Hello,

We build transport equipment for factories and warehouses and want to add a driverless robot that drives under a loaded shelf, lifts it and carries it away. We plan 300 a year.

The shelves exist already. They are 900 mm long and up to 1,300 mm tall, with 750 mm clear between the legs and an underside 380 to 400 mm above the floor. The centre of gravity is central and at most 900 mm up when carried. The robot must lift 500 kg within 8 seconds. It must also carry 600 kg set centrally on it while it is lowered.

It works indoors at 1 m/s, on ramps up to 5 degrees and over lift sills with 35 mm gaps. It must turn on the spot, empty, within 1.3 m and stay below 1,900 mm in every position. Our service table takes 160 kg. One charge should last 10 hours, with a 40 m loaded trip and an empty return every ten minutes.

It must stop from full speed within 1.2 m, also downhill and if power fails. A raised load must then stay up, and one person must be able to free the robot and push it on the level with 250 N. We want a stop button within reach on every side, and finger gaps to ISO 13854 where parts close on each other.

Staff need a touch screen 900 to 1,300 mm above the floor, and the navigation needs an all-round view over the shelf. Our floor dock has two sprung contacts on its centre line, 112 and 135 mm above the floor, and gives 43.2 V at 6.5 A.

We are a sheet-metal and welding shop with a small machine room. We can pay for a couple of small moulds, but not for press dies.

Regards

---

**What the shelf and the ramp ask for**

The shelf fixes the envelope. A body 650 mm wide leaves 50 mm to each leg. A deck at 346 mm passes 34 mm under the lowest shelf, and 100 mm of stroke raises the highest one 46 mm off the floor.

I budget 125 kg for the robot, so 725 kg moves at most. On 5 degrees, with 2 % rolling resistance, that takes 725 × 9.81 × (0.087 + 0.02) = 761 N. Lifting 500 kg and a deck of about 49 kg takes 5.4 kN. All lengthwise positions below are measured rearwards from the skirt's middle.

**Turning in 1.3 m**

A steered wheel in front of a fixed rear axle would swing the front corners through about 1.7 m. Two driven wheels near the middle, at 55 mm, do better. The corner's arc centre lies 491 mm from the turning point and its radius is 80 mm, which gives a circle of 1.14 m.

**Keeping weight on the driven wheels**

With a grip of 0.5, the tyres need about 1.5 kN on them to climb. Springs that press so hard would lift the empty robot, which weighs 1.2 kN, off its castors. A rigid six-wheeled frame would hang its driven wheels in the air at the foot of a ramp.

So the frame rests on two levers per side. A rocker joins the driven wheel to the rear castor. An arm carries the front castor, and a roller on its tail bears in the rocker's jaws. Going forward, the driven wheels get 36 % of a load on the front pivots and 35 % of one on the rear pivots, plus their own weight. The levers allow 17 mm between a driven wheel and the line of its castors. The foot of a 5 degree ramp needs 15.

On a twisted floor one arm can carry half of everything, 362 kg, and its castor 249 kg. The front castors are therefore rated at 400 kg. The rear ones are 75 mm wheels rated at 250 kg.

The rocker's pin sees up to 3.4 kN. With the castor turned outwards, its 25 mm journal is loaded 57 mm from its root: 194 N m, or 127 MPa in S355. That root is drawn as a sharp corner; it needs a radius, and its fatigue is to be worked out.

**Wheel torque and brakes**

Climbing takes 761 / 2 × 0.0825 = 31 N m per wheel. Geared hub motors of 35 N m, 70 at peak, give this without a shaft or chain through the lift's room. A 1 m/s² stop downhill takes 55 N m, with rolling resistance left out, as in all braking sums here.

Each motor has a 42 N m spring-applied brake. Holding on the ramp takes 26.

**Lifting without a scissor**

A scissor with 400 mm arms and its pins 60 mm apart in height when closed would need 5.4 / tan 8.6° = 36 kN of push. Two upright 20 × 5 ball screws need only the load itself.

One 400 W motor with a 10:1 gearbox turns both through one toothed belt, which keeps them in step. It can give 12.7 N m × 0.80 × 2π / 5 mm = 12.8 kN, and the driver limits it to 10. At 240 rpm the deck rises 20 mm/s.

The load must not hang on the belt, so each screw has its own 4 N m brake. Half the load turns a screw back with 1.9 N m.

**Where the mast stands, and what it costs**

The screen and the upper lidar need a mast. On the frame, it would need a slot in the moving deck. I stand it on the deck's front end, where it rises with the load. This pushes the shelf back: its centre comes to 145 mm, 130 behind the lift's centre.

Guides must take that offset. I allow 160 mm: 785 N m, and 500 N × 0.67 m = 335 more in a stop on the level, shared by four 30 mm hardened rods. At 280 N m each, the bored upper end sees about 120 MPa of bending. Reversing down a ramp on the brakes alone is worse: (785 + 500 × 1.63 × 0.67) / 4 = 333 N m and 142 MPa. The rods' screwed joints open at an estimated 355, so the preload left after settling must be measured before release. The rams push on domed crowns, so the deck's tilt goes into the rods and the ball nuts get only thrust.

The rods run in flanged plain bearings on 8 mm shelves. These are faced and bored after welding, because the weld would pull finished seats out of line.

**Frame, deck and shell for 300 a year**

The frame is a folded 4 mm tub with bulkheads, welded and then machined only at its seats and threads. The deck is 4 mm S355 over two folded spines and 3 mm ribs. Plate of 8 mm would add 17 kg, half of what the budget leaves below the service table's limit.

The shell is 1.5 mm sheet, laser-cut, folded and rolled at the corners. Cheeks and arms are 12 mm laser-cut plate. Posts, hubs, pins and bearing housings are turned. Only the corner lights' diffusers and the screen's housing are moulded. Both are small and have draft.

Motors, castors, screws, bearings, belt, battery, drivers, lidars and computers are bought.

**Power, stopping and leads**

The battery holds 38.4 V × 25 Ah = 960 Wh. It sits in the rear bay, where it balances the mast. Two brass bars on the rear face meet the dock.

Six stop buttons, on the head, both flanks of the mast, both sides and the rear, act through a safety relay. It starts a controlled stop, then cuts the drives after 1.2 s. A selector in the left side frees the wheel brakes or lowers the load. It works from a 24 V inlet if the battery is flat.

The mast's leads hang in a loop with 264 mm of free length, enough for the stroke. Each half of the shell has a connector that mates as the half slides home.

**Order of assembly and service**

Guides and floor units go into the coated frame first. The lift follows as one tested unit, then arms, rockers, battery and electronics tray. The lid and the rear shell come next, then the deck with its mast, screwed down through holes in its top. The front shell closes the robot. In the mast, the nuts of the two flank stops go in through the column's open top before the sleeve closes it.

Two screws free either half of the shell. With the rear half and a screwed stop off, the battery slides out.

**Check against the brief**

- Shelf fit: met, 50 mm per side and 34 mm above.
- Height: met, 1,701 of 1,900 mm with the deck against its upper stop.
- Turning: met, 1.14 of 1.3 m.
- Mass: to be weighed. The budget is 125 kg, but a piece-by-piece estimate comes nearer 141, against the service table's 160. The larger castors, the scanners and the receiver come on top.
- Lifting 500 kg: met by calculation, 5 of the 8 s for the stroke. With the guides' friction it takes an estimated 7.7 of the 10 kN.
- Carrying 600 kg: met on an even floor, where a rear castor carries at most 0.79 × 725 / 4 = 143 of its 250 kg. Reversing on a floor so twisted that the frame stands on one diagonal, one rocker's pin carries 351 kg and its castor 0.79 × 351 = 277 kg, against a rating of 250. That case is missed. The rear castors must become 100 mm ones rated at 400 kg, like the front pair. Their wheels swing through 2 × (30 + 50) = 160 mm where tub and skirt leave 139.5, so rockers and tub must make new room. Whether there is enough beside the battery and behind the rocker's pin is to be shown.
- 1 m/s and 5 degrees: met, with 116 rpm on a 165 mm wheel and 31 of 35 N m, or 32 if the robot weighs 141 kg; the peak of 70 covers starting on a ramp, which takes 15 more at 0.5 m/s².
- 35 mm gaps: missed in one case. With the shelf 130 mm aft, starting from rest with the rear castors in the gap needs an estimated grip of 0.75 or more, which polyurethane does not give. They must cross rolling. The larger rear wheels meet the gap's edge at a slope of 0.374 instead of 0.528, which still asks for 0.75 × 0.374 / 0.528 = 0.53, more than the 0.5 counted on. After a halt there the robot must back out first, which presses the driven wheels down instead of relieving them, and cross again with a run; this is to be tested.
- Stopping: to be tested. By calculation it takes 0.5 m under control. Downhill on the brakes alone it takes 0.9 m, or nearly 1 m if the robot weighs 141 kg, and the brakes' closing time and the tyres' grip come on top.
- Tipping: to be tested. The nose should stay down to an estimated 2.1 m/s². A quick stop at 1 m/s² while reversing down a ramp would act like 1.86, which is thin. The driver therefore reverses at 0.3 m/s at most and holds that stop to 0.5 m/s², which acts like 0.5 + 0.86 = 1.36 and takes 0.6 s of the relay's 1.2. The brakes alone, with 500 kg on board, still act like 84 / 0.0825 / 625 = 1.63. Under a lighter shelf they bite harder, like 84 / 0.0825 / 475 = 2.14 with 350 kg, while the nose's limit rises less, so that limit must be worked out for lighter shelves before release, and they belong in the test.
- Load held without power: met, 4 N m per screw against 1.9, or an estimated 3.1 at worst.
- Pushing by hand: about 170 N estimated, to be tested.
- Ten hours: to be tested. The electronics draw 61 W, which leaves 35 W on average for driving, lifting and losses. The scanners and the radio stop's receiver are not in the 61 W and will take their share of the 35. All of it must be summed before release; above 96 W the battery must grow.
- Finger gap: missed between deck and shelf. Between lid and spines it is 25 mm, which is the standard's least value with nothing to spare, so it is to be measured on the built robot. The gap between deck and shelf closes fully in lifting and is not covered. Safety-rated scanners must block the lift while anyone is within arm's reach of the shelf; their places and fields are to be worked out, as the legs of this shelf and of its neighbours stand in their view.
- Stop buttons: missed at the rear with a shelf on board. There is one on each side, but those at the sides and the rear then lie under the shelf, 263 and 110 mm above the floor. The two on the mast's flanks, 850 mm up, stand 35 mm ahead of the shelf and serve its sides. The reach of all is to be tested. For the rear, staff must carry a radio stop that opens both channels; where its receiver and leads find room is to be worked out.
- Screen: met, centred at 1,005 mm, and 1,105 raised, within 900 to 1,300.
- View over the shelf: met. The lidar looks out above 1,550 mm, and the tallest shelf ends at 1,366 when raised.
- Dock: met, bars at 112 and 135 mm; 43.2 V is 3.6 V for each of the battery's 12 cells, and 6.5 A passes a 10 A fuse.
- Tooling: met, two small moulded parts and no press dies.

The model that follows still lacks the larger castors, the scanners, the radio stop's receiver and the radius at the root of the rockers' pins. Each of these holds up its release, and so do the start out of a gap, the preload of the rods' joints, the nose's limit under lighter shelves and the sum of the power.

design.py (build123d, millimetres) builds the pieces and their assembly, and ends with product, the parts list, where each made piece names the folder of its shop programs. Its other words: bodies: what moves as one, the first standing still; joins: how the copies of a body hold; joints: a tree, each at 0 in the pose drawn; stops: copies that meet at the end of a range; loops: pins that close a linkage; couples: gears, screws, belts and cables; rolls: how it runs on the floor; cables: drawn only; order: each copy with the way it comes from, and how far; show: about six seconds of the product at work; along: threaded on before the wire is fixed; carries: the load of its use; yearly: how many are made in a year; spec: the ratings, loads, sizes and flows of such a product; drives: what moves each axis; tools: tool points with their payload; unit: two parts of one bought reducer or screw. Part 1 of 4:

FILE: design.py
"""Under-ride lifting robot: two braked hub motors on rockers that are linked to the front castors' arms, a deck on two braked ball screws, and a mast with screen and lidar."""
import math

from build123d import *

# The front is -y, so the robot's right side is -x. Where pieces come in pairs, the right one is first.

LENGTH, WIDTH, HEIGHT = 900, 650, 1600
HALF_L, HALF_W = LENGTH / 2, WIDTH / 2
MID_Y = 15  # centre of housing, deck and lift
SIDES = (-1, 1)
FRONT, REAR = -1, 1
SKIN, SHEET, WEB, PLATE, THICK, HEAVY = 1.5, 2, 3, 4, 8, 12  # stock thicknesses
CLEAR = {3: 3.4, 4: 4.5, 5: 5.5, 6: 6.6, 8: 9, 16: 17.5}  # clearance holes; tapped holes are drawn at the thread's size
LEAD_IN, DRAFT = 0.5, 1
FIT_UP, WELD_PLAY = 0.6, 0.4  # play of a cut or coated piece in its opening, and of one that is welded all round
SKIM, SHELF_SKIM = 0.5, 1  # faced off the rods' and the guide bushes' seats after welding
CLINCH = {3: (4.2, 6.3, 1.5), 4: (5.4, 7.9, 2), 6: (8.7, 11, 4)}  # self-clinching nuts: hole, diameter and height

# Shell
SKIRT_BOTTOM, SKIRT_TOP, SKIRT_R = 54, 188, 80
COVER_Z = SKIRT_TOP - SKIN
LID_Z = 293
HOUSING_TOP = LID_Z - 0.5
FLANK = 65  # half the length over which housing and skirt are flush
NOSE_X, NOSE_Y = 77.5, 348.5  # inside corner of the housing's ends, from its centre
SEAM_Y, LAP = MID_Y + FLANK, (24, 120)  # the shell's halves butt here, over a strip
REBATE_W, REBATE_H = 20, 17
REBATE_FACE, REBATE_SIDE = 170, {FRONT: 170, REAR: 149}  # how far a light's rebate runs from the corner
REBATE_Z = SKIRT_TOP - REBATE_H
LIGHT_LEG, LIGHT_GAP = 138, 0.5
LIGHT_WAY_D, LIGHT_WAY_RIM, LIGHT_WAY_Z = 8, 2, (COVER_Z + REBATE_Z) / 2
LIGHT_WALL, LED_IN, LED_W, LED_H, LED_LEG = 2.5, 12, 4, 10, 130  # the strip stands under the diffuser
LIGHT_SCREWS = [(-5.3, -85), (-85, -5.3)]
SHELL_SCREW_X, SHELL_SCREW_Y, SHELL_HOLE = 295, {FRONT: -208, REAR: 192}, 7.5
PANEL_Y, PANEL_Z = -142, 128  # the second screen, in the right side
EYE_Z, EYE_W, EYE_H = 133, 88, 21  # slot of the front camera
CUP_Z, CUP_D, CUP_DEPTH = 263, 54, 20  # recesses of the side stop buttons
BUTTON_HOLE = 16.5
RECESS_X, RECESS_Z, RECESS_W, RECESS_H, RECESS_DEPTH = -181, 116, 95, 56, 20
POWER_AT, REAR_STOP_AT = (-160, 122), (-200, 110)
RECESS_HOLES = [(x - RECESS_X, RECESS_Z - z) for x, z in (POWER_AT, REAR_STOP_AT)]
RELEASE_Z = 124  # a second recess, in the left side opposite the screen, holds the brakes' release switch and its 24 V inlet
HOOD_W, HOOD_TOP, HOOD_Y = 70, 216, 374
DOCK_W, DOCK_H, DOCK_DEPTH, DOCK_SILL = 56, 41, 25, 156
DOCK_SCREWS = [(s * 16, HALF_L - 19) for s in SIDES]
CONTACT_Z, CONTACT_L, CONTACT_W, CONTACT_T = (135, 112), 88, 12, 8
CONTACT_PITCH, CONTACT_SLOT, INSULATOR_T, BACKING_T, LUG_T = 60, (80, 11), 1.5, 3, 0.8
CONTACT_THREAD, SPACER_D, SPACER_HOLE, SPACER_L, SPRING_WASHER_T = 5.4, 7, 7.2, INSULATOR_T + SKIN + BACKING_T, 1
SOCKET_AT, SOCKET_D = (130, 104), 11
SERVICE_AT, SERVICE_SIZE = (180, 143), (14, 6)
FRONT_SLOT_Z, FRONT_SLOT = 210, (54, 15)
REAR_SLOT_Z, REAR_SLOT = 198, (44, 14)
KNOB_Z, KNOB_HOLE = 226, 24  # the main switch, in the housing's rear end
LID_FLANK, LID_NOSE_X, LID_NOSE_Y = 122, 100, 385
LID_WINDOW = (0, -284, 110, 94)  # way for the mast's plug and leads
FINGER_ROOM = 25  # ISO 13854, between the lid and all that comes down on it

# Frame
FLOOR_Z, TUB_X, TUB_R = 60, 184, 5
TUB_IN = TUB_X - PLATE
TUB_FRONT, TUB_STEP, TUB_REAR, TUB_TAIL, TAIL_W, ARCH_Z = -387, -258, 372, 442, 200, 116
SHELF_Z = 275
SHELF_TOP = SHELF_Z + THICK
BULKHEAD_Y = {FRONT: -208, REAR: 211}
BULKHEAD_WINDOWS = [(0, 140, 260, 88), (0, 230, 260, 52)]
DUCT_X, DUCT_W, DUCT_Z, DUCT_SCREW_Z = -61, 56, 204, 192
TAB_X, TAB_W = 120, 30
WALL_WINDOWS = [(-320, 152, 114, 46), (-108, 120, 124, 74), (-88, 226, 134, 58), (118, 122, 90, 72), (85, 226, 70, 58), (322, 119, 66, 48)]  # y, z, length, height
LEAD_NOTCH = (329, COVER_Z, 40, 36)  # in the left wall
FLOOR_WINDOW = (0, 308, 230, 90)  # the battery's case closes it
HATCH, HATCH_COVER = [(12, -128, 10), (158, -8, 10), (158, 43, 10)], [(50, -150, 10), (172, -20, 10), (172, 70, 10)]  # under the belt
HATCH_SCREWS = [(s * x, y) for x, y in ((38, -141), (120, 61)) for s in SIDES]
GUARD, GUARD_Y, GUARD_H = [(172, -5.5), (14.5, -135, 2 * SHEET)], 50, 31
WING_X, WING_Y, WING_FLANGE = 306, (-226, 296), 28
WING_WINDOWS = [(243, -120, 82, 152), (245, 75, 86, 182), (243, 240, 80, 64)]

# Running gear
AXLE_Y, WHEEL_X, WHEEL_D, TYRE_W = 55, 270, 165, 55
AXLE_Z = WHEEL_D / 2
AXLE_D, AXLE_FLATS, HUB_W = 20, 16, 64
PIVOT_Y, PIVOT_Z, PIVOT_D, SHAFT_D, PIVOT_THREAD = 265, 77, 25, 30, 20  # the frame's rear tipping line
SHAFT_Y, SHAFT_Z = 230, 105  # the shaft passes in front of the battery, and two cranks carry the pivots aft of it
CRANK_T, CRANK_R, CRANK_HOLE, PLUG_WELD = 20, 23, SHAFT_D + 0.2, 4  # shaft and pins end short of the cranks' faces, and are welded there
BUSH_OD, BUSH_L, BUSH_FLANGE, BUSH_WALL = 28, 11.5, 35, 1.5  # composite bush 25 x 28
ROCK = 3  # degrees each way: 17 mm between a drive wheel and the line of its castors, where the foot of a 5 degree ramp needs 15
FORK_W, END_PLAY, PIVOT_WASHER_T = HUB_W + FIT_UP, 0.4, 5
CHEEK_X = (WHEEL_X - FORK_W / 2 - HEAVY, WHEEL_X + FORK_W / 2)  # inner faces of the two cheeks
CAP_TOP, CAP_GAP = AXLE_Z - AXLE_FLATS / 2, 0.6  # the caps bear on the axle's flats and stay clear of the cheeks
CHEEK_TOP, CHEEK_SOLE = 142, CAP_TOP + CAP_GAP
JOURNAL_X = (CHEEK_X[0] - BUSH_WALL - END_PLAY, CHEEK_X[1] + HEAVY + BUSH_WALL + END_PLAY)
CAP_L, CAP_PITCH = 58, 38
ARM_X, ARM_Y, ARM_Z = 210, BULKHEAD_Y[FRONT] - (PLATE + SHAFT_D) / 2, 89  # inner face and pivot of a front castor's arm; its pin lies along the bulkhead
ARM_HUB_X, ARM_HUB_L, ARM_HUB_D, ARM_PIN_X, ARM_TAIL = 196, 60, 40, 136, 30
ARM_JOURNAL_X = (ARM_HUB_X - BUSH_WALL - END_PLAY, ARM_HUB_X + ARM_HUB_L + BUSH_WALL + END_PLAY)
LINK_Y, LINK_Z = 5, 103  # here the roller on the arm's tail bears on the rocker, just ahead of the drive wheel
ROLLER_D, ROLLER_W, ROLLER_SIDE, ROLLER_COLLAR, ROLLER_STUD, ROLLER_REACH, ROLLER_THREAD = 30, 14, 0.6, 23, 12, 25, 13  # track roller KR 30
JAW_GAP, JAW_TIP, JAW_ROOT = ROLLER_D + 0.2, LINK_Y - 12, LINK_Y + 4  # the cheek's jaws round it
STOP_Y, STOP_ROOM = -30, 6  # the travel stop, and the room between its throat and the arm
CASTOR_D, CASTOR_W, CASTOR_TRAIL = {FRONT: 100, REAR: 75}, {FRONT: 40, REAR: 32}, 30
CASTOR_H, CASTOR_RACE = {FRONT: 128, REAR: 100}, {FRONT: 72, REAR: 56}
CASTOR_PLATE, CASTOR_HOLES = {FRONT: (100, 80), REAR: (77, 67)}, {FRONT: (80, 60), REAR: (61.5, 51.5)}
FRONT_CASTOR, REAR_CASTOR, CASTOR_TURN = (228, -360), (255, 350), {FRONT: -60, REAR: 180}
CASTOR_PAD, ROCKER_PAD_L = CASTOR_PLATE[FRONT][::-1], 76

# Deck
DECK_W, DECK_L, DECK_R, DECK_EDGE_R = 630, 880, 70, 12
DECK_TOP, DECK_H, DECK_T = 346, 23, PLATE
DECK_UNDER = DECK_TOP - DECK_T
JACK_X, JACK_BOLTS = 143, (48, 80)
GUIDE_OFFSET = 8
GUIDE_AT = {FRONT: (JACK_X - GUIDE_OFFSET, -180), REAR: (JACK_X + GUIDE_OFFSET, 170)}
JACK_ACCESS, GUIDE_ACCESS = 20, 26
SPINE_Z, SPINE_W, SPINE_Y = LID_Z + WEB + FINGER_ROOM, 110, (-365, 400)
WEB_TOP = SPINE_Z + PLATE
BLOCK_W, JACK_BLOCK_L = SPINE_W - 2 * (PLATE + TUB_R), 124
ROD_BLOCK_D, ROD_WASHER_Z, ROD_WASHER = 45, 328, (24, 17, 1.5)  # support washer DIN 988
TONGUE = (60, 84)
RIB_PITCH, RIB_H = 60, 20
CROSS_RIB_Y, SIDE_RIB_Y = [MID_Y + k * RIB_PITCH for k in range(-4, 7)], [MID_Y + k * RIB_PITCH for k in range(-6, 7, 2)]

# Lift
STROKE, OVERRUN, LEAD = 100, 1, 5
POST_H, POST_D, POST_SPIGOT, POST_THREAD = 34, 20, 10, 16
JACK_PLATE_Z = FLOOR_Z + POST_H
JACK_Z = JACK_PLATE_Z + HEAVY
MOTOR_Y = MID_Y - 113  # suits a belt 800 long
POSTS = [(s * x, y) for x, y in ((165, MID_Y + 50), (165, MID_Y - 50), (66, -125)) for s in SIDES]
HOUSING_D, HOUSING_H, HOUSING_PILOT, HOUSING_PCD, HOUSING_SINK = 70, 20, 44, 54, (11, 6.5)
BEARING_D, BEARING_OD, BEARING_W = 15, 35, 11  # 7202
BRAKE_Z, BRAKE_H, BRAKE_PCD, BRAKE_SINK, BRAKE_HUB = JACK_Z + HOUSING_H, 26, 61, 4.5, 24
BRAKE_ANGLES, BRAKE_THREAD = (0, 90, 180, 270), 11
SHOULDER_Z = BRAKE_Z + BRAKE_H
SCREW_D, SCREW_L, JOURNAL_L, DRIVE_D = 20, 161, BRAKE_H + 33, 12
NUT_Z, NUT_D, NUT_L, NUT_FLANGE, NUT_FLATS, NUT_T, NUT_PCD = 170, 36, 51, 58, 44, 10, 47  # DIN 69051 nut 20 x 5
NUT_ANGLES = (0, 45, 135, 180, 225, 315)
RAM_D, RAM_BORE, RAM_WAIST, RAM_COLLAR, RAM_CAP = 60, 24, 50, 20, (66, 98)
RAM_FLAT = RAM_WAIST / 2 + 0.5
CAP_POCKET = (RAM_CAP[0] + 2, RAM_CAP[1] + 2, 10)
NUT_SEAT = NUT_L - NUT_T + 3
CROWN_D, CROWN_H, CROWN_R, CROWN_FILLET, CROWN_SEAT, CROWN_SPIGOT = 31, 3.5, 100, 0.6, (25, 4), (24.8, 3)
KEEPER_D, KEEPER_L, KEEPER_THREAD, KEEPER_X = 6, 12, 9.5, 19.5  # ISO 7379 shoulder screws
RAM_TOP = SPINE_Z - CROWN_H
PULLEY_Z, PULLEY_TEETH, PULLEY_OD, PULLEY_L, PULLEY_HUB, BELT_W = 64, 30, 46.6, 28, 8, 15
GEAR_PILOT, GEAR_PCD, GEAR_SHAFT, MOTOR_SIZE = 40, 52, 14, 60
MOTOR_Z = JACK_Z + PLATE
MOTOR_BOLTS = (80, 52)
JACK_NOSE_Y, TENSION_GAP, TENSION_Z = MOTOR_Y - 40, 8, JACK_PLATE_Z + 3.5
KEYS = {DRIVE_D: (4, 2.5), GEAR_SHAFT: (5, 3), BEARING_D: (5, 3)}  # DIN 6885: width, and depth in the shaft
KEY_L, KEY_Z = 16, 82
ROD_D, GUIDE_OD, GUIDE_L, GUIDE_FLANGE, GUIDE_T, GUIDE_PCD, GUIDE_SINK = 30, 45, 123, 74, 10, 60, 6.5  # tandem flange bearing 30
GUIDE_SEAT, GUIDE_Z = GUIDE_FLANGE + 2, SHELF_TOP - SHELF_SKIM
GUIDE_TOP = GUIDE_Z + GUIDE_T
ROD_Z, ROD_TOP = GUIDE_TOP - GUIDE_L - STROKE - OVERRUN, SPINE_Z + SKIM
ROD_SEAT, ROD_WAY = ROD_D + 3, ROD_D + 6
ROD_SCREW, ROD_STRETCH, ROD_THREAD = 16, 38, 28  # the thread begins deep in the rod, so that the screw clamps three diameters
PAD_D, PAD_BORE = 40, 18
LID_POST_AT = {FRONT: (72, -209), REAR: (72, 218)}
LIMIT_GAP = 1.5  # to the nut's flange; the ram's flat passes 5 away
LIMIT_Z = (NUT_Z - NUT_T / 2, NUT_Z - NUT_T / 2 + STROKE)  # each switch sees the nut's steel flange 5 before the end; the encoder does the rest

# Mast and head
MAST_Y, MAST_W, MAST_D, MAST_WALL, MAST_R = -363, 150, 50, 2, 4
MAST_FACE = MAST_Y - MAST_D / 2
COLUMN_TOP, SLEEVE_Z, SLEEVE_TOP, SLEEVE_PLAY = 1030, 879, 1500, 1  # the play takes a coated EN 10219 tube at its upper limit
SLEEVE_W, SLEEVE_D = MAST_W + 2 * (SLEEVE_PLAY + SKIN), MAST_D + 2 * (SLEEVE_PLAY + SKIN)
SLEEVE_SCREW_Z, SLEEVE_SCREW_Y = (890, 941, 992), -13
SLEEVE_WINDOW = (0, 1430, 66, 34)
NUT_STRIP_W = 14
FOOT_BOLTS, FOOT_PLAY, MAST_SLOT = (116, 22), (1.8, 1), (70, 26)
HEAD_WAY_Z, HEAD_WAY_D = 858, 25
MAST_STOP_Y, MAST_STOP_Z = 6, 850  # stop buttons in the mast's flanks, just aft of the shims' way
HEAD_Y, HEAD_Z, HEAD_LEAN = -470, 1005, 27
HEAD_W, HEAD_H, HEAD_T, HEAD_R = 200, 164, 45, 16
HEAD_WALL, HEAD_SCREWS = 3, [(s * 88, v) for s in SIDES for v in (-66, 0, 66)]
HEAD_POST_H = 30
BOSS_Z = SHEET + HEAD_POST_H - HEAD_T
GLASS, LCD = (188, 106, 1.5), (165, 98, 5)
HEAD_BUTTON_X, HEAD_BUTTON_BACK = 40, 19
SCREEN_BOARD, SCREEN_HOLES, SCREEN_V = (110, 70), (100, 60), 5
AERIAL, AERIAL_V = (50, 20, 3), 65  # behind the head's plastic face
WEDGE_Z, WEDGE_ANGLE, WEDGE_L, WEDGE_BACK = 797, 48, 174, 30
WINDOW_S, WINDOW = 134, (122, 41)
CAMERA_S, CAMERA, CAMERA_EARS = 124, (90, 25, 25), 104
STANDOFF_H = 7
TOP_LIDAR_Y, TOP_LIDAR_D, TOP_PLATE, TOP_POSTS = -355, 85, (140, 46), (116, 34)
TOP_DISC = 90  # the plate widens under the lidar
TOP_LIDAR_Z = SLEEVE_TOP + STANDOFF_H + WEB
LOW_LIDAR_Y, LOW_LIDAR_W, LOW_PLATE, LOW_POSTS = -418, 56, (78, 56), (66, 46)
LOW_DISC = 64
LOW_LIDAR_Z = SKIRT_TOP + STANDOFF_H + WEB
LIDAR_BOLTS = (40, 40)

# Electrics: centre, size and screws of each unit
TRAY_POST_H = 45
TRAY_Z, TRAY_X, TRAY_Y = FLOOR_Z + TRAY_POST_H + SHEET, 144, -216
LOOP_Y, TAB_Y, TAB_TOP, TIE_Z = -297, -234, 250, (210, 240)  # the mast's leads hang in a loop, and are tied twice to a tab of the tray
LOOP_Z = TIE_Z[0] - STROKE / 2 - 10  # the loop's bend rises by half the stroke, and ends 10 under the lower tie: 264 of free lead
MAST_PLUG, MAST_PLUG_Z, MAST_PLUG_SCREWS = (56, 14, 20), 280, (46, 28)  # each half, the height at which they meet, and their screws
TRAY_POSTS = [(s * 52, -238) for s in SIDES]
TRAY_SCREWS = [*TRAY_POSTS, (0, TUB_FRONT - THICK / 2)]
COUPLER, COUPLER_X, COUPLER_Z, COUPLER_PITCH, COUPLER_EAR = (58, 20), 227, 163.5, 70, 3  # the drawer connector of each half of the shell
COUPLER_Y, COUPLER_GAP, COUPLER_TAILS, PIN_PITCH = {FRONT: TUB_FRONT - THICK, REAR: TUB_REAR}, 16, (10, 6), 5.5
CAMERA_Y = SKIN + 1 - HALF_L
BATTERY, BATTERY_PAD, THIN_PAD, THICK_PAD = (300, 160, 111), (180, 15), 3, 8  # rubber in front; foam behind, squeezed by a quarter
BATTERY_FRONT = SHAFT_Y + SHAFT_D / 2 + THIN_PAD
BATTERY_Y, BATTERY_STOP_Y = BATTERY_FRONT + BATTERY[1] / 2, BATTERY_FRONT + BATTERY[1] + 0.75 * THICK_PAD
BATTERY_STOP_SCREWS = [(s * 70, TUB_TAIL - 8) for s in SIDES]
STRAP_Y, STRAP_W, STRAP_X, STRAP_H = 306, 112, 174, BATTERY[2] + 1
STRAP_SCREWS = [(s * 165, STRAP_Y + e * 35) for s in SIDES for e in SIDES]
BOARD_Y, BOARD, BOARD_HOLES = 262, (200, 80, 1.6), [(x, y) for x in (-95, 95) for y in (-35, 35)] + [(-35, 0), (35, 0)]
BOARD_Z = FLOOR_Z + STRAP_H + 10
BOARD_PLUGS = {  # upright headers in a front and a rear row, and one between; no two are alike
    **{name: (x, -32) for name, x in (("computer", -82), ("link", -68), ("mast", -53), ("switch", -39), ("front shell", -21), ("CAN", 0), ("brakes", 24), ("contactor", 55), ("supply", 76))},
    "release": (21, 1),
    **{name: (x, 32) for name, x in (("safety", -75), ("battery", -52), ("rear shell", -18), ("charge", 20), ("charger", 48))},
}
UNITS = {
    "Wheel driver": ((0, 128, FLOOR_Z), (150, 97, 31), [(s * 70, e * 30) for s in SIDES for e in SIDES]),
    "Braking resistor": ((0, 192, FLOOR_Z), (150, 20, 40), [(s * 70, 0) for s in SIDES]),
    "Safety relay": ((-102, 143, FLOOR_Z), (45, 122, 110), [(0, e * 56) for e in SIDES]),
    "Breaker": ((0, 337, FLOOR_Z + STRAP_H + SHEET), (76, 46, 65), [(s * 33, 0) for s in SIDES]),
    "Contactor": ((102, 148, FLOOR_Z), (44, 74, 58), [(0, e * 31) for e in SIDES]),
    "Tap fuses": ((150, 108, FLOOR_Z), (48, 30, 44), [(s * 19, 0) for s in SIDES]),
    "Lift driver": ((-42, 18, JACK_Z), (118, 75, 33), [(s * 54, 0) for s in SIDES]),
    "Converter": ((62, 18, JACK_Z), (74, 90, 32), [(0, e * 40) for e in SIDES]),
    "Computer": ((-79, -346, TRAY_Z), (130, 130, 48), [(s * 50, e * 60) for s in SIDES for e in SIDES]),
    "Network switch": ((85, -346, TRAY_Z), (100, 130, 26), [(0, e * 60) for e in SIDES]),
    "Speaker": ((-102, -247, TRAY_Z), (76, 50, 26), [(s * 33, 0) for s in SIDES]),
}
EAR_T = 4

X, Y, Z = Vector(1, 0, 0), Vector(0, 1, 0), Vector(0, 0, 1)
LOW = (Align.CENTER, Align.CENTER, Align.MIN)
CUT = Mode.SUBTRACT
HEAD = Location((0, HEAD_Y, HEAD_Z), (90 - HEAD_LEAN, 0, 0))  # z out of the screen, y up along it
HEAD_BUTTONS = [Location((s * HEAD_BUTTON_X, HEAD_H / 2, -HEAD_T), (DRAFT - 90, 0, 0)) * Pos(0, HEAD_BUTTON_BACK - HEAD_T) for s in SIDES]  # on the head's top wall
SLOPE = Location((0, MAST_FACE, WEDGE_Z), (180 - WEDGE_ANGLE, 0, 0))  # z out of the wedge's underside, y up along it


def mirrored(at):
    """A place on the left side, and its twin on the right."""
    return [(s * at[0], *at[1:]) for s in SIDES]


def grid(pitch, centre=(0, 0)):
    return [(centre[0] + i * pitch[0] / 2, centre[1] + j * pitch[1] / 2) for i in SIDES for j in SIDES]


def ring(pcd, angles=(45, 135, 225, 315), centre=(0, 0)):
    return [(centre[0] + pcd / 2 * math.cos(math.radians(a)), centre[1] + pcd / 2 * math.sin(math.radians(a))) for a in angles]


def unit_screws(*names):
    return [(UNITS[n][0][0] + x, UNITS[n][0][1] + y) for n in names for x, y in UNITS[n][2]]


JACKS = mirrored((JACK_X, MID_Y))
GUIDES = mirrored(GUIDE_AT[FRONT]) + mirrored(GUIDE_AT[REAR])
LID_POSTS = mirrored(LID_POST_AT[FRONT]) + mirrored(LID_POST_AT[REAR])
JACK_HOLES = [p for jack in JACKS for p in grid(JACK_BOLTS, jack)]
KEEPERS = mirrored((KEEPER_X, 0))
FLOOR_UNITS, PLATE_UNITS, TRAY_UNITS = ("Wheel driver", "Braking resistor", "Safety relay", "Contactor", "Tap fuses"), ("Lift driver", "Converter"), ("Computer", "Network switch", "Speaker")


def aim(at, way):
    return Location(Plane(origin=at, z_dir=way))


def rounded(corners):
    """A face through corners (u, v) or (u, v, radius)."""
    points = [Vector(*c[:2]) for c in corners]
    ends, arcs = [], []
    for k, (p, corner) in enumerate(zip(points, corners)):
        r = corner[2] if len(corner) > 2 else 0
        a, b = (points[k - 1] - p).normalized(), (points[(k + 1) % len(points)] - p).normalized()
        half = math.radians(a.get_angle(b)) / 2
        ends.append((p + a * r / math.tan(half), p + b * r / math.tan(half)))
        arcs.append([Edge.make_three_point_arc(ends[k][0], p + (a + b).normalized() * (r / math.sin(half) - r), ends[k][1])] if r else [])
    edges = []
    for k, arc in enumerate(arcs):
        start, end = ends[k][1], ends[(k + 1) % len(ends)][0]
        edges += arc + ([Edge.make_line(start, end)] if (end - start).length > 1e-6 else [])
    face = Face(Wire(edges))
    return face if face.normal_at().Z > 0 else -face


def beside(path, t):
    """The path moved t to its left, with the radii that go with it."""
    points = [Vector(*c[:2]) for c in path]
    ways = [(b - a).normalized() for a, b in zip(points, points[1:])]
    out = []
    for p, corner, a, b in zip(points, path, [ways[0], *ways], [*ways, ways[-1]]):
        q = p + Z.cross(a + b) * t / (1 + a.dot(b))
        out.append((q.X, q.Y, corner[2] - t * math.copysign(1, a.cross(b).Z) if len(corner) > 2 else 0))
    return out


def strip(path, t):
    """Section of a bent sheet: the metal lies left of the path, whose corners carry the radius of that face."""
    return rounded([*path, *beside(path, t)[::-1]])


def symmetric(half):
    return rounded([*half, *[(-c[0], *c[1:]) for c in half[::-1]]])


def windows(sizes, r):
    for u, v, w, h in sizes:
        with Locations((u, v)):
            RectangleRounded(w, h, r, mode=CUT)


def holes(spots, d):
    with Locations(*spots):
        Circle(d / 2, mode=CUT)


def pegs(spots, way, d, length, mode=Mode.ADD):
    with Locations(*[aim(s, way) for s in spots]):
        Cylinder(d / 2, length, align=LOW, mode=mode)


def block(xs, ys, zs, mode=Mode.ADD):
    with Locations((min(xs), min(ys), min(zs))):
        Box(abs(xs[1] - xs[0]), abs(ys[1] - ys[0]), abs(zs[1] - zs[0]), align=Align.MIN, mode=mode)


def turned(profile, mode=Mode.ADD):
    revolve(Plane.XZ * rounded(profile), Axis.Z, mode=mode)


def channel(half_w, base, tip, t, r):
    """U section with outside width 2 * half_w, from its back at base to the legs' ends at tip."""
    s = 1 if tip > base else -1
    return strip([(-s * half_w, tip), (-s * half_w, base, r + t), (s * half_w, base, r + t), (s * half_w, tip)], t)


def make_washer(od, bore, t):
    with BuildPart() as washer:
        with BuildSketch():
            Circle(od / 2)
            Circle(bore / 2, mode=CUT)
        extrude(amount=t)
    return washer.part


# ---- Frame: one weldment


def make_tub():
    under = FLOOR_Z - PLATE
    with BuildPart() as tub:
        extrude(Plane.XZ.offset(-TUB_REAR) * channel(TUB_X, under, SHELF_Z, PLATE, TUB_R), TUB_REAR - TUB_FRONT)
        with BuildSketch(Plane.YZ):  # the walls rise to the shelves, and reach forward to the castor beam
            high = BULKHEAD_Y[FRONT] + 1, BULKHEAD_Y[REAR] + PLATE / 2
            add(rounded([(TUB_STEP, under), (TUB_REAR, under), (TUB_REAR, COVER_Z), (high[1], COVER_Z, 6), (high[1], SHELF_Z), (high[0], SHELF_Z),
                         (high[0], COVER_Z, 3), (TUB_FRONT, COVER_Z, 3), (TUB_FRONT, ARCH_Z), (TUB_STEP, ARCH_Z, 10)]))
            windows(WALL_WINDOWS, 15)
            holes([(SHAFT_Y, SHAFT_Z), (ARM_Y, ARM_Z)], SHAFT_D + WELD_PLAY)
        extrude(amount=TUB_X, both=True, mode=Mode.INTERSECT)
        with BuildSketch(Plane.YZ.offset(TUB_IN)):
            with Locations(LEAD_NOTCH[:2]):
                RectangleRounded(*LEAD_NOTCH[2:], 6)
        extrude(amount=PLATE, mode=CUT)
        block((-TAIL_W / 2, TAIL_W / 2), (TUB_REAR, TUB_TAIL), (under, FLOOR_Z))  # the battery slides out over this tail
        with BuildSketch(Plane.XY.offset(under)):
            with Locations(*[(s * TAB_X, y) for s in SIDES for y in BULKHEAD_Y.values()]):
                Rectangle(TAB_W + FIT_UP, PLATE + FIT_UP)
            add(symmetric(HATCH))
            with Locations(FLOOR_WINDOW[:2]):
                RectangleRounded(*FLOOR_WINDOW[2:], 15)
        extrude(amount=PLATE, mode=CUT)
        for spots, d in ((GUIDES, PAD_BORE), (POSTS, POST_SPIGOT + 0.2), (STRAP_SCREWS + BATTERY_STOP_SCREWS + TRAY_POSTS + HATCH_SCREWS + unit_screws(*FLOOR_UNITS), 4)):
            pegs([(x, y, under) for x, y in spots], Z, d, PLATE, CUT)
        pegs([(-TUB_X, MID_Y, z) for z in LIMIT_Z], X, 12, PLATE, CUT)  # M12 x 1 for the limit switches
    return tub.part


def make_front_guard():
    """With the rear guard it closes the belt's room between floor and jack plate, and stiffens the floor round the hatch."""
    with BuildPart() as guard:
        extrude(strip([*[(-c[0], *c[1:]) for c in GUARD], *GUARD[::-1]], SHEET), GUARD_H)
    return guard.part


def make_rear_guard():
    with BuildPart() as guard:
        Box(2 * GUARD[0][0], GUARD_H, SHEET, align=(Align.CENTER, Align.MIN, Align.MIN))
    return guard.part


def make_hatch_cover():
    with BuildPart() as cover:
        with BuildSketch():
            add(symmetric(HATCH_COVER))
            holes(HATCH_SCREWS, CLEAR[4])
        extrude(amount=SHEET)
    return cover.part


def make_bulkhead():
    under, edge = FLOOR_Z - PLATE, TUB_IN - FIT_UP / 2
    with BuildPart() as bulkhead:
        with BuildSketch():
            add(symmetric([(TAB_X - TAB_W / 2, FLOOR_Z), (TAB_X - TAB_W / 2, under), (TAB_X + TAB_W / 2, under), (TAB_X + TAB_W / 2, FLOOR_Z),
                           (TUB_IN - 8, FLOOR_Z), (edge, FLOOR_Z + 8), (edge, SHELF_Z)]))
            windows(BULKHEAD_WINDOWS, 15)
            holes([(DUCT_X + s * 16, DUCT_SCREW_Z) for s in SIDES], CLEAR[4])
        extrude(amount=PLATE)
    return bulkhead.part


def make_shelf(end):
    """Carries two guide bushes on faced seats, and two lid posts; open in the middle."""
    half = {FRONT: [(168, -222, 4), (TUB_X, -205, 4), (TUB_X, -138, 4), (93, -138, 8), (93, -196, 8)],
            REAR: [(109, 206, 8), (109, 128, 8), (193, 128, 8), (193, 216, 4), (181, 228, 4)]}[end]
    guides = mirrored(GUIDE_AT[end])
    with BuildPart() as shelf:
        with BuildSketch():
            add(symmetric(half))
            holes(guides, GUIDE_OD)
            holes([p for guide in guides for p in ring(GUIDE_PCD, centre=guide)], 6)
            holes(mirrored(LID_POST_AT[end]), 5)
        extrude(amount=THICK)
        pegs([(x, y, THICK) for x, y in guides], -Z, GUIDE_SEAT, SHELF_SKIM, CUT)
        chamfer(shelf.edges().filter_by(GeomType.CIRCLE).filter_by(lambda e: abs(e.radius - GUIDE_OD / 2) < 0.01).group_by(Axis.Z)[-1], LEAD_IN)
    return shelf.part


def coupler_cutout(x, z):
    windows([(x, z, COUPLER[0] + 1, COUPLER[1] + 1)], 3)
    holes([(x + s * COUPLER_PITCH / 2, z) for s in SIDES], 3)


def make_castor_beam():
    """An upright yoke across the tub's nose, between the castors: it passes under the tray, and its ear carries the front shell's socket."""
    tip, ear, saddle, top = COUPLER_X + COUPLER_PITCH / 2 + 8, COUPLER_Z - 7, TRAY_Z - SHEET, COVER_Z - 3
    with BuildPart() as beam:
        with BuildSketch():
            add(symmetric([(TRAY_X + 6, saddle - 18, 10), (TUB_X, ARCH_Z + 2, 4), (TUB_X, top), (TUB_IN - 10, top, 6), (TRAY_X + 8, ARCH_Z + 6, 10), (TRAY_X + 8, saddle, 7)]))
            add(rounded([(TUB_X, ear), (tip, ear, 4), (tip, top, 6), (TUB_X, top)]))
            coupler_cutout(COUPLER_X, COUPLER_Z)
        extrude(amount=THICK)
        pegs([(0, saddle, THICK / 2)], -Y, 4, 9, CUT)
    return beam.part


def make_castor_pad():
    with BuildPart() as pad:
        with BuildSketch():
            RectangleRounded(*CASTOR_PAD, 6)
            holes(grid(CASTOR_HOLES[FRONT][::-1]), 8)
        extrude(amount=THICK)
    return pad.part


def make_coupler_plate():
    """It carries half a drawer connector: one on the tub's wall, and one under each cover of the shell."""
    with BuildPart() as plate:
        with BuildSketch():
            add(symmetric([(COUPLER_X - TUB_X, -17), (COUPLER_X - TUB_X, COVER_Z - COUPLER_Z)]))
            coupler_cutout(0, 0)
        extrude(amount=WEB)
    return plate.part


def make_wing(side):
    """Wheel guard: it carries the shell and steadies the travel stop."""
    with BuildPart() as wing:
        with Locations((0, sum(WING_Y) / 2)):
            add(extrude(Plane.YZ.offset(side * (WING_X + TUB_X) / 2) * channel((WING_Y[1] - WING_Y[0]) / 2, COVER_Z, COVER_Z - WING_FLANGE, PLATE, TUB_R),
                        (WING_X - TUB_X) / 2, both=True, mode=Mode.PRIVATE))
        with BuildSketch(Plane.XY.offset(COVER_Z)):
            for u, v, w, h in WING_WINDOWS:
                with Locations((side * u, v)):
                    RectangleRounded(w, h, 15)
            with Locations(*[(side * SHELL_SCREW_X, y) for y in SHELL_SCREW_Y.values()]):
                Circle(CLINCH[6][0] / 2)
        extrude(amount=-PLATE, mode=CUT)
    return wing.part


def make_pivot_shaft():
    with BuildPart() as shaft:
        Cylinder(SHAFT_D / 2, 2 * (TUB_X + CRANK_T - PLUG_WELD))
    return shaft.part


def make_crank():
    """In the product's y and z. Welded to the tub's wall, it leads the bending of a rocker's pin into the shaft."""
    eyes = [Vector(SHAFT_Y, SHAFT_Z), Vector(PIVOT_Y, PIVOT_Z)]
    with BuildPart() as crank:
        with BuildSketch():
            SlotCenterPoint((eyes[0] + eyes[1]) / 2, eyes[1], 2 * CRANK_R)
            holes(eyes, CRANK_HOLE)
        extrude(amount=CRANK_T)
    return crank.part


def make_pin(root, journal):
    """Along z, with the product's x."""
    (inner, outer), r, big = journal, PIVOT_D / 2 - 0.02, SHAFT_D / 2
    with BuildPart() as pin:
        turned([(0, root), (big, root), (big, inner - LEAD_IN), (big - LEAD_IN, inner), (r, inner), (r, outer - 1), (r - 1, outer), (0, outer)])
        pegs([(0, 0, outer)], -Z, 8, PIVOT_THREAD, CUT)
    return pin.part


def make_pivot_pin():
    return make_pin(TUB_X + PLUG_WELD, JOURNAL_X)


def make_arm_pin():
    return make_pin(ARM_PIN_X, ARM_JOURNAL_X)


def arm_swing(rock):
    """Degrees that an arm turns when its rocker turns by rock."""
    across = Y.rotate(Axis.Z, rock)
    tail, span = Vector(LINK_Y - ARM_Y, LINK_Z - ARM_Z), Vector(PIVOT_Y - ARM_Y, PIVOT_Z - ARM_Z)
    return rock + math.degrees(math.asin((LINK_Z - PIVOT_Z + across.dot(span)) / tail.length) - math.atan2(tail.Y, tail.X))


def make_travel_stop():
    """In the product's x and z. The arm's tail moves in its mouth, which ends the travel of arm and rocker both ways."""
    swings = [math.radians(arm_swing(-s * ROCK)) for s in SIDES]
    low, high = (ARM_Z + (LINK_Z + s * ARM_TAIL / 2 - ARM_Z) / math.cos(a) + (STOP_Y + THICK / 2 - ARM_Y) * math.tan(a) for s, a in zip(SIDES, swings))
    throat, tip, top = ARM_X - STOP_ROOM, ARM_X + HEAVY, COVER_Z - PLATE
    with BuildPart() as stop:
        with BuildSketch():
            add(rounded([(TUB_X, FLOOR_Z), (tip, FLOOR_Z, 6), (tip, low), (throat, low, 4), (throat, high, 4), (tip, high), (tip, high + 18, 6), (throat, top), (TUB_X + 5, top), (TUB_X, top - 5)]))
        extrude(amount=THICK / 2, both=True)
    return stop.part


# ---- Rockers and arms
# On each side the frame rests on two levers: the rocker, from drive wheel to rear castor, and the arm, from front castor to the rocker's jaws


def make_cheek(gap=JAW_GAP):
    """In the product's y and z. The upper flat of the hub motor's axle bears in the notch; the inner cheek's jaws take the arm's roller."""
    foot, boss, brow = CASTOR_H[REAR] + THICK, PIVOT_Z - CRANK_R, 2 * LINK_Z - CHEEK_SOLE
    with BuildPart() as cheek:
        with BuildSketch():
            add(rounded([(JAW_TIP, CHEEK_SOLE, 6), (AXLE_Y + 36, CHEEK_SOLE, 10), (AXLE_Y + 65, 98, 30), (PIVOT_Y - 48, 98, 25), (PIVOT_Y - 13, boss, 20), (PIVOT_Y + 19, boss, 20),
                         (PIVOT_Y + 33, foot + 4, 15), (REAR_CASTOR[1] - 20, foot + 8, 4), (REAR_CASTOR[1] - 15, foot), (REAR_CASTOR[1] + 17, foot), (REAR_CASTOR[1] + 17, CHEEK_TOP - 8, 8),
                         (REAR_CASTOR[1] - 24, CHEEK_TOP, 30), (PIVOT_Y, CHEEK_TOP - 8, 100), (AXLE_Y + 60, 122, 100), (JAW_TIP, brow, 6)]))
            holes([(PIVOT_Y, PIVOT_Z)], BUSH_OD)
            windows([(AXLE_Y, CAP_TOP, AXLE_D + FIT_UP, 2 * AXLE_FLATS)], 3)
            SlotCenterPoint((JAW_TIP, LINK_Z), (JAW_ROOT, LINK_Z), gap, mode=CUT)
        extrude(amount=HEAVY)
        chamfer([e for e in cheek.edges().filter_by(GeomType.CIRCLE) if abs(e.radius - BUSH_OD / 2) < 0.01], LEAD_IN)
        pegs([(AXLE_Y + e * CAP_PITCH / 2, CHEEK_SOLE, HEAVY / 2) for e in SIDES], Y, 6, 15, CUT)
    return cheek.part


def make_castor_plate():
    with BuildPart() as plate:
        with BuildSketch():
            with Locations(((CHEEK_X[1] + HEAVY - REAR_CASTOR[0] - 40) / 2, 0)):
                RectangleRounded(CHEEK_X[1] + HEAVY - REAR_CASTOR[0] + 40, ROCKER_PAD_L, 10)
            holes(grid(CASTOR_HOLES[REAR]), 8)
        extrude(amount=THICK / 2, both=True)
    return plate.part


def make_axle_cap():
    """Its screws, at 5 N m, clamp the axle's flats with 8 kN."""
    with BuildPart() as cap:
        Box(HEAVY, CAP_L, HEAVY, align=LOW)
        pegs([(0, e * CAP_PITCH / 2, 0) for e in SIDES], Z, CLEAR[6], HEAVY, CUT)
    return cap.part


def make_arm():
    """In the product's y and z. Its nose lies on the castor's pad, and its throat leaves the castor room to swivel."""
    pad, heel, nose = CASTOR_H[FRONT] + THICK, FRONT_CASTOR[1] + CASTOR_PAD[1] / 2, FRONT_CASTOR[1] - 24
    end, low, high = LINK_Y + ARM_TAIL / 2, LINK_Z - ARM_TAIL / 2, LINK_Z + ARM_TAIL / 2
    with BuildPart() as arm:
        with BuildSketch():
            add(rounded([(nose, pad), (heel, pad), (heel, pad - THICK), (heel + 10, pad - 18, 10), (ARM_Y - 38, ARM_Z + 8, 20), (ARM_Y - 16, ARM_Z - 36, 28), (ARM_Y + 50, ARM_Z - 12, 60),
                         (STOP_Y - 50, low, 100), (end, low, 12), (end, high, 12), (STOP_Y - 50, high, 100), (ARM_Y, ARM_Z + 32, 100), (heel, pad + 22, 40), (nose, pad + 5, 3)]))
            holes([(ARM_Y, ARM_Z)], ARM_HUB_D + WELD_PLAY)
            holes([(LINK_Y, LINK_Z)], ROLLER_STUD)
        extrude(amount=HEAVY)
    return arm.part


def make_arm_hub():
    r, bore, c = ARM_HUB_D / 2, BUSH_OD / 2, LEAD_IN
    with BuildPart() as hub:
        turned([(bore, c), (bore + c, 0), (r, 0), (r, ARM_HUB_L), (bore + c, ARM_HUB_L), (bore, ARM_HUB_L - c)])
    return hub.part


def make_pivot_washer():
    t = PIVOT_WASHER_T
    with BuildPart() as washer:
        turned([(4.5, 0), (18, 0), (18, t - LEAD_IN), (18 - LEAD_IN, t), (8.96, t), (4.5, t - 4.46)])  # countersunk for ISO 10642 M8
    return washer.part


# ---- Lift


def make_jack_plate():
    with BuildPart() as plate:
        with BuildSketch():
            add(symmetric([(80, JACK_NOSE_Y, 10), (80, MID_Y - 100, 15), (TUB_IN - 3, MID_Y - 62, 10), (TUB_IN - 3, MID_Y + 62, 10), (110, MID_Y + 62, 20), (90, MID_Y + 54, 20)]))
            windows([(0, MOTOR_Y, 56, 60)], 8)
            holes(JACKS, HOUSING_PILOT)
            holes([p for jack in JACKS for p in ring(HOUSING_PCD, centre=jack)], 6)
            holes(POSTS, CLEAR[8])
            holes(grid(MOTOR_BOLTS, (0, MOTOR_Y)), 5)
            holes(unit_screws(*PLATE_UNITS), 4)
        extrude(amount=HEAVY)
        chamfer([e for e in plate.edges().group_by(Axis.Z)[-1].filter_by(GeomType.CIRCLE) if abs(e.radius - HOUSING_PILOT / 2) < 0.01], LEAD_IN)
    return plate.part


def make_post():
    r, spigot, c = POST_D / 2, POST_SPIGOT / 2, LEAD_IN
    with BuildPart() as post:
        turned([(0, -3), (spigot - c, -3), (spigot, c - 3), (spigot, 0), (r, 0), (r, POST_H - c), (r - c, POST_H), (0, POST_H)])
        pegs([(0, 0, POST_H)], -Z, 8, POST_THREAD, CUT)
    return post.part


def make_motor_plate():
    """It slides in its slots; a screw in its lip bears on the jack plate's nose and tensions the belt."""
    lip = JACK_NOSE_Y - TENSION_GAP - MOTOR_Y
    with BuildPart() as plate:
        extrude(Plane.YZ * strip([(lip, -20), (lip, 0, TUB_R), (MOTOR_BOLTS[1] / 2 + 13, 0)], PLATE), MOTOR_BOLTS[0] / 2 + 10, both=True)
        with BuildSketch():
            Circle((GEAR_PILOT + FIT_UP) / 2)
            with Locations(*ring(GEAR_PCD)):
                Circle(CLEAR[5] / 2)
            with Locations(*grid(MOTOR_BOLTS)):
                SlotCenterToCenter(6, CLEAR[5], rotation=90)
        extrude(amount=PLATE, mode=CUT)
        pegs([(0, lip, TENSION_Z - JACK_Z)], -Y, 5, PLATE, CUT)
    return plate.part


def make_bearing_housing():
    """The two bearings stand on its lip; its pilot sits in the jack plate, and the brake's flange closes it."""
    c, pilot, seat, r = LEAD_IN, HOUSING_PILOT / 2 - 0.02, BEARING_OD / 2, HOUSING_D / 2
    lip = HOUSING_H - 2 * BEARING_W
    with BuildPart() as housing:
        turned([(15, -8), (pilot - c, -8), (pilot, c - 8), (pilot, 0), (r - c, 0), (r, c), (r, HOUSING_H - c), (r - c, HOUSING_H), (seat + c, HOUSING_H), (seat, HOUSING_H - c), (seat, lip), (15, lip)])
        pegs([(x, y, 0) for x, y in ring(HOUSING_PCD)], Z, CLEAR[6], HOUSING_H, CUT)
        pegs([(x, y, HOUSING_H) for x, y in ring(HOUSING_PCD)], -Z, *HOUSING_SINK, CUT)
        pegs([(x, y, HOUSING_H) for x, y in ring(BRAKE_PCD, BRAKE_ANGLES)], -Z, 4, BRAKE_THREAD, CUT)
    return housing.part


def make_ram():
    """Its plain stem fills the lid's hole over the whole stroke; the collar's flat keeps away from the limit switches."""
    h, c, r, stem, bore, seat = RAM_TOP - NUT_Z, LEAD_IN, RAM_D / 2, RAM_WAIST / 2, NUT_D / 2, CROWN_SEAT[0] / 2
    with BuildPart() as ram:
        turned([(bore + c, 0), (r - c, 0), (r, c), (r, RAM_COLLAR), (stem, RAM_COLLAR), (stem, h - c), (stem - c, h), (seat + 0.3, h), (seat, h - 0.3), (seat, h - CROWN_SEAT[1]),
                (RAM_BORE / 2, h - CROWN_SEAT[1]), (RAM_BORE / 2, NUT_SEAT), (bore, NUT_SEAT), (bore, c)])
        block((-r, -RAM_FLAT), (-r, r), (0, RAM_COLLAR), CUT)
        pegs([(x, y, 0) for x, y in ring(NUT_PCD)], Z, 6, 12, CUT)
        pegs([(x, y, h) for x, y in KEEPERS], -Z, 5, 12, CUT)
    return ram.part


def make_crown():
    """The deck rocks on this dome, so that its tilt goes into the guide rods and the ball nut gets only thrust."""
    r, spigot, foot = CROWN_D / 2, CROWN_SPIGOT[0] / 2, -CROWN_SPIGOT[1]
    rim = CROWN_H - CROWN_R + math.sqrt(CROWN_R**2 - r**2)
    with BuildPart() as crown:
        with BuildSketch(Plane.XZ):
            with BuildLine():
                Polyline((0, CROWN_H), (0, foot), (spigot - LEAD_IN, foot), (spigot, foot + LEAD_IN), (spigot, 0), (r, 0), (r, rim))
                RadiusArc((0, CROWN_H), (r, rim), CROWN_R)
            make_face()
        revolve(axis=Axis.Z)
        fillet(crown.edges().filter_by(Plane.XY).filter_by_position(Axis.Z, -0.1, 0.1).sort_by(SortBy.RADIUS)[0], CROWN_FILLET)
    return crown.part


def make_ram_cap():
    """Screwed into the deck, it lies on the crown; two shoulder screws keep the ram from turning and leave it a degree of tilt."""
    with BuildPart() as cap:
        with BuildSketch():
            RectangleRounded(*RAM_CAP, 9)
            holes(KEEPERS, CLEAR[KEEPER_D])
            holes(grid(JACK_BOLTS), 8)
        extrude(amount=THICK)
    return cap.part


def make_guide_rod():
    h, r = ROD_TOP - ROD_Z, ROD_D / 2
    with BuildPart() as rod:
        turned([(0, 0), (r - 1, 0), (r, 1), (r, h - LEAD_IN), (r - LEAD_IN, h), (0, h)])
        pegs([(0, 0, 0)], Z, 8, 18, CUT)
        with Locations((0, 0, h)):
            CounterBoreHole(ROD_SCREW / 2, CLEAR[ROD_SCREW] / 2, ROD_STRETCH, ROD_STRETCH + ROD_THREAD)
    return rod.part


def make_stop_washer():
    return make_washer(PAD_D, CLEAR[8], PLATE)


# ---- Deck: one weldment, about the lift's centre


def make_deck_plate():
    """Four flanges folded down; the corners are filled by pieces of their own."""
    flat, r = (DECK_W - 2 * DECK_EDGE_R, DECK_L - 2 * DECK_EDGE_R), DECK_EDGE_R - DECK_T
    with BuildPart() as deck:
        with BuildSketch():
            RectangleRounded(*flat, DECK_R - DECK_EDGE_R)
        extrude(amount=-DECK_T)
        extrude(Plane.XZ * channel(DECK_W / 2, 0, -DECK_H, DECK_T, r), DECK_L / 2 - DECK_R, both=True)
        extrude(Plane.YZ * channel(DECK_L / 2, 0, -DECK_H, DECK_T, r), DECK_W / 2 - DECK_R, both=True)
        for spots, d in ((JACK_HOLES, JACK_ACCESS), (GUIDES, GUIDE_ACCESS), (grid(FOOT_BOLTS, (0, MAST_Y)), CLEAR[8])):
            pegs([(x, y - MID_Y, 0) for x, y in spots], -Z, d, DECK_T, CUT)
        with BuildSketch():
            with Locations((0, MAST_Y - MID_Y)):
                SlotOverall(*MAST_SLOT)
        extrude(amount=-DECK_T, mode=CUT)
    return deck.part


def make_deck_corner():
    inner = DECK_R - DECK_EDGE_R
    with BuildPart() as corner:
        revolve(Plane.XZ.rotated((0, 0, 45)) * rounded([(inner, 0), (inner, -DECK_H), (DECK_R, -DECK_H), (DECK_R, 0, DECK_EDGE_R)]), Axis.Z, 90)
    return corner.part

def make_spine(side):
    """Channel under the deck: the ram's cap and the blocks of two guide rods pass through it"""
    with BuildPart() as spine:
        extrude(Plane.XZ.offset(-SPINE_Y[1]) * channel(SPINE_W / 2, 0, DECK_UNDER - SPINE_Z, PLATE, TUB_R), SPINE_Y[1] - SPINE_Y[0])
        with BuildSketch():
            with Locations((0, MID_Y)):
                RectangleRounded(*CAP_POCKET)
        extrude(amount=PLATE, mode=CUT)
        pegs([(side * (x - JACK_X), y, 0) for x, y in GUIDE_AT.values()], Z, ROD_BLOCK_D + WELD_PLAY, PLATE, CUT)
    return spine.part


def make_rod_block():
    """A boss, welded to the deck's plate and to the spine, with bare seats for the rod and for the screw's hardened washer.
    A rod brings 280 N m in a stop with the load 160 off centre; the screw keeps 72 kN after settling, which holds the joint shut to 355 N m"""
    h = DECK_UNDER - SPINE_Z
    with BuildPart() as boss:
        Cylinder(ROD_BLOCK_D / 2, h, align=LOW)
        with Locations((0, 0, h)):
            CounterBoreHole(CLEAR[ROD_SCREW] / 2, GUIDE_ACCESS / 2, DECK_UNDER - ROD_WASHER_Z)
        pegs([(0, 0, 0)], Z, ROD_SEAT, SKIM, CUT)
    return boss.part


def make_jack_block():
    """It bridges the spine's window; the ram's cap lies in its pocket, flush with the spine"""
    with BuildPart() as pad:
        with BuildSketch():
            RectangleRounded(BLOCK_W, JACK_BLOCK_L, 3)
            holes(grid(JACK_BOLTS), CLEAR[8])
            holes(KEEPERS, 14)
        extrude(amount=HEAVY)
        with BuildSketch():
            RectangleRounded(*CAP_POCKET)
        extrude(amount=THICK - PLATE, mode=CUT)
    return pad.part


def make_lead_tongue():
    """It carries the mast's socket and the plug of the loop of leads"""
    with BuildPart() as tongue:
        with BuildSketch():
            add(symmetric([(TONGUE[0] / 2, 0), (TONGUE[0] / 2, -TONGUE[1], 6)]))
            holes(grid(MAST_PLUG_SCREWS, (0, MAST_PLUG_Z - DECK_UNDER)), 3)
        extrude(amount=WEB)
    return tongue.part


def make_cross_rib():
    with BuildPart() as rib:
        with BuildSketch():
            add(symmetric([(JACK_X - SPINE_W / 2, 0), (JACK_X - SPINE_W / 2, -RIB_H)]))
        extrude(amount=WEB / 2, both=True)
    return rib.part


def make_side_rib():
    reach = DECK_W / 2 - DECK_EDGE_R - JACK_X - SPINE_W / 2
    with BuildPart() as rib:
        with BuildSketch():
            add(rounded([(0, 0), (0, -RIB_H), (reach, -14, 3), (reach, 0)]))
        extrude(amount=WEB / 2, both=True)
    return rib.part


def make_mast_plate(size, r, d, t, aft=0):
    with BuildPart() as plate:
        with BuildSketch():
            with Locations((0, aft)):
                RectangleRounded(*size, r)
            SlotOverall(*MAST_SLOT, mode=CUT)
            holes(grid(FOOT_BOLTS), d)
        extrude(amount=t)
    return plate.part


def make_doubler():
    return make_mast_plate((2 * JACK_X - SPINE_W, 80), 4, CLEAR[8], THICK)


def make_mast_foot():
    """It enters a tube at its lower limit, and is welded lying against the rear wall"""
    return make_mast_plate((MAST_W - 2 * MAST_WALL - FOOT_PLAY[0], MAST_D - 2 * MAST_WALL - FOOT_PLAY[1]), MAST_R, 8, HEAVY, FOOT_PLAY[1] / 2)


# ---- Shell: two weldments with their seams ground flush, which slide off to the front and the rear


def make_skirt(end):
    """Half the skirt, rolled round two corners. The front half rises into the housing's flanks."""
    face = Plane.XZ.offset(-end * (HALF_L - SKIN / 2))
    with BuildPart() as skirt:
        extrude(Plane.XY.offset(SKIRT_BOTTOM) * channel(HALF_W, end * HALF_L, SEAM_Y, SKIN, SKIRT_R - SKIN), HOUSING_TOP - SKIRT_BOTTOM)
        for s in SIDES:
            block((s * (HALF_W - REBATE_FACE), s * WIDTH), (end * (HALF_L - REBATE_SIDE[end]), end * LENGTH), (REBATE_Z, HOUSING_TOP), CUT)
        if end == FRONT:
            block((-WIDTH, WIDTH), (-LENGTH, MID_Y - FLANK), (SKIRT_TOP, HOUSING_TOP), CUT)
            pegs([(-HALF_W, MID_Y, CUP_Z)], X, CUP_D, WIDTH, CUT)
            with BuildSketch(Plane.YZ.offset(-HALF_W)):
                with Locations((PANEL_Y, PANEL_Z)):
                    RectangleRounded(GLASS[0] + FIT_UP, GLASS[1] + FIT_UP, 5.3)
            extrude(amount=SKIN, mode=CUT)
            with BuildSketch(Plane.YZ.offset(HALF_W)):  # for the release's recess
                with Locations((PANEL_Y, RELEASE_Z)):
                    RectangleRounded(RECESS_W, RECESS_H, 2)
            extrude(amount=-SKIN, mode=CUT)
            with BuildSketch(face):
                with Locations((0, EYE_Z)):
                    SlotOverall(EYE_W, EYE_H)
        else:
            for s in SIDES:
                block((s * HOOD_W / 2, s * WIDTH), (0, LENGTH), (SKIRT_TOP, HOUSING_TOP), CUT)
            block((-HOOD_W, HOOD_W), (0, LENGTH), (HOOD_TOP, HOUSING_TOP), CUT)
            with BuildSketch(face):
                with Locations((0, DOCK_SILL)):
                    Rectangle(DOCK_W + FIT_UP, REBATE_Z + DOCK_H + FIT_UP / 2 - DOCK_SILL, align=(Align.CENTER, Align.MIN))
                with Locations(*[(0, z) for z in CONTACT_Z]):
                    SlotOverall(CONTACT_SLOT[0] + FIT_UP, CONTACT_SLOT[1] + FIT_UP)
                with Locations((RECESS_X, RECESS_Z)):
                    RectangleRounded(RECESS_W, RECESS_H, 2)
                with Locations(SOCKET_AT):
                    Circle((SOCKET_D + FIT_UP) / 2)
                with Locations(SERVICE_AT):
                    SlotOverall(SERVICE_SIZE[0] + 0.4, SERVICE_SIZE[1] + 0.4)
        extrude(amount=SKIN, both=True, mode=CUT)
    return skirt.part


def make_lap_strip():
    with BuildPart() as lap:
        with BuildSketch():
            RectangleRounded(*LAP, 5)
        extrude(amount=SKIN / 2, both=True)
    return lap.part


def housing_path(end):
    """Inside face of the housing's front or rear wall."""
    return [(-end * (HALF_W - SKIN), MID_Y + end * FLANK), (-end * NOSE_X, MID_Y + end * NOSE_Y, SKIN),
            (end * NOSE_X, MID_Y + end * NOSE_Y, SKIN), (end * (HALF_W - SKIN), MID_Y + end * FLANK)]


def make_housing_wall(end):
    with BuildPart() as wall:
        extrude(Plane.XY.offset(SKIRT_TOP) * strip(housing_path(end), SKIN), HOUSING_TOP - SKIRT_TOP)
        with BuildSketch(Plane.XZ.offset(-MID_Y - end * NOSE_Y)):
            with Locations((0, FRONT_SLOT_Z if end == FRONT else REAR_SLOT_Z)):
                SlotOverall(*(FRONT_SLOT if end == FRONT else REAR_SLOT))
            if end == REAR:
                with Locations((0, KNOB_Z)):
                    Circle(KNOB_HOLE / 2)
        extrude(amount=2 * SKIN, both=True, mode=CUT)
    return wall.part


def make_cover(end):
    tip, nose = sorted(housing_path(end), reverse=True)[:2]
    run = (tip[1] - nose[1]) / (tip[0] - nose[0])
    edge, side, face = HALF_W - SKIN, end * (HALF_L - REBATE_SIDE[end]), HALF_W - REBATE_FACE
    blunt = nose[1] + run * (edge - 3 - nose[0])
    with BuildPart() as cover:
        with BuildSketch():
            add(symmetric([nose, (edge - 3, blunt), (edge, blunt), (edge, side), (HALF_W - REBATE_W, side, SKIN), (HALF_W - REBATE_W, end * (HALF_L - REBATE_W), SKIRT_R - REBATE_W),
                           (face, end * (HALF_L - REBATE_W), SKIN), (face, end * (HALF_L - SKIN))]))
            holes(mirrored((SHELL_SCREW_X, SHELL_SCREW_Y[end])), SHELL_HOLE)
            if end == FRONT:
                holes(grid(LOW_POSTS, (0, LOW_LIDAR_Y)), CLINCH[3][0])
            else:
                with Locations((0, HALF_L)):  # notch for the dock sensor
                    RectangleRounded(DOCK_W + 2, 2 * DOCK_DEPTH + 8, 2, mode=CUT)
        extrude(amount=SKIN)
    return cover.part


def rebate_path(end):
    """Seen face of a light's rebate, from the skirt's unrounded corner."""
    w, side = -REBATE_W, -REBATE_SIDE[end]
    return [(-SKIN, side), (w, side, SKIN), (w, w, SKIRT_R - REBATE_W), (-REBATE_FACE, w, SKIN), (-REBATE_FACE, -SKIN)]


def make_rebate_wall(end):
    with BuildPart() as wall:
        extrude(strip(rebate_path(end), SKIN), (COVER_Z - REBATE_Z) / 2, both=True)
        pegs([(-LED_IN, -REBATE_SIDE[end], 0)], -Y, LIGHT_WAY_D, SKIN, CUT)
    return wall.part


def make_rebate_floor(end):
    with BuildPart() as floor:
        with BuildSketch():
            add(rounded([*beside(rebate_path(end), SKIN), (-SKIN, -SKIN, SKIRT_R - SKIN)]))
            holes(LIGHT_SCREWS, CLEAR[3])
        extrude(amount=SKIN / 2, both=True)
    return floor.part


def corner_band(inset, width, leg):
    """Outline of a band that follows the skirt's corner."""
    return strip([(-inset, -leg), (-inset, -inset, SKIRT_R - inset), (-leg, -inset)], width)


def drafted_band(inset, width, leg, height, draft, mode=Mode.ADD):
    lean = height * math.tan(math.radians(draft))
    loft([corner_band(inset, width, leg), Pos(0, 0, height) * corner_band(inset + lean, width - 2 * lean, leg - lean)], ruled=True, mode=mode)


def diffuser_outside():
    with BuildPart() as outside:
        drafted_band(LIGHT_GAP, REBATE_W - 2 * LIGHT_GAP, LIGHT_LEG, REBATE_H, DRAFT)
        fillet(outside.edges().group_by(Axis.Z)[-1], 1.5)
    return outside.part


def make_diffuser():
    """Moulded hollow, with two bosses and a notch for the lead at each end"""
    inset, ceiling = LIGHT_GAP + LIGHT_WALL, REBATE_H - LIGHT_WALL
    outside = diffuser_outside()
    with BuildPart() as diffuser:
        add(outside)
        drafted_band(inset, REBATE_W - 2 * inset, LIGHT_LEG - LIGHT_WALL, ceiling, DRAFT, CUT)
        drafted_band(LED_IN - 3, 6, LIGHT_LEG + 1, LED_H + 1, 3, CUT)
        with Locations(*LIGHT_SCREWS):
            Cone(2.9, 3.2, ceiling, align=LOW)
            Cone(1.25, 1.1, ceiling - 1, align=LOW, mode=CUT)
    return diffuser.part


def make_hood():
    with BuildPart() as hood:
        extrude(Plane.XZ * channel(HOOD_W / 2, HOOD_TOP - SKIRT_TOP, 0, SKIN, SKIN), HALF_L - SKIN - HOOD_Y)
    return hood.part
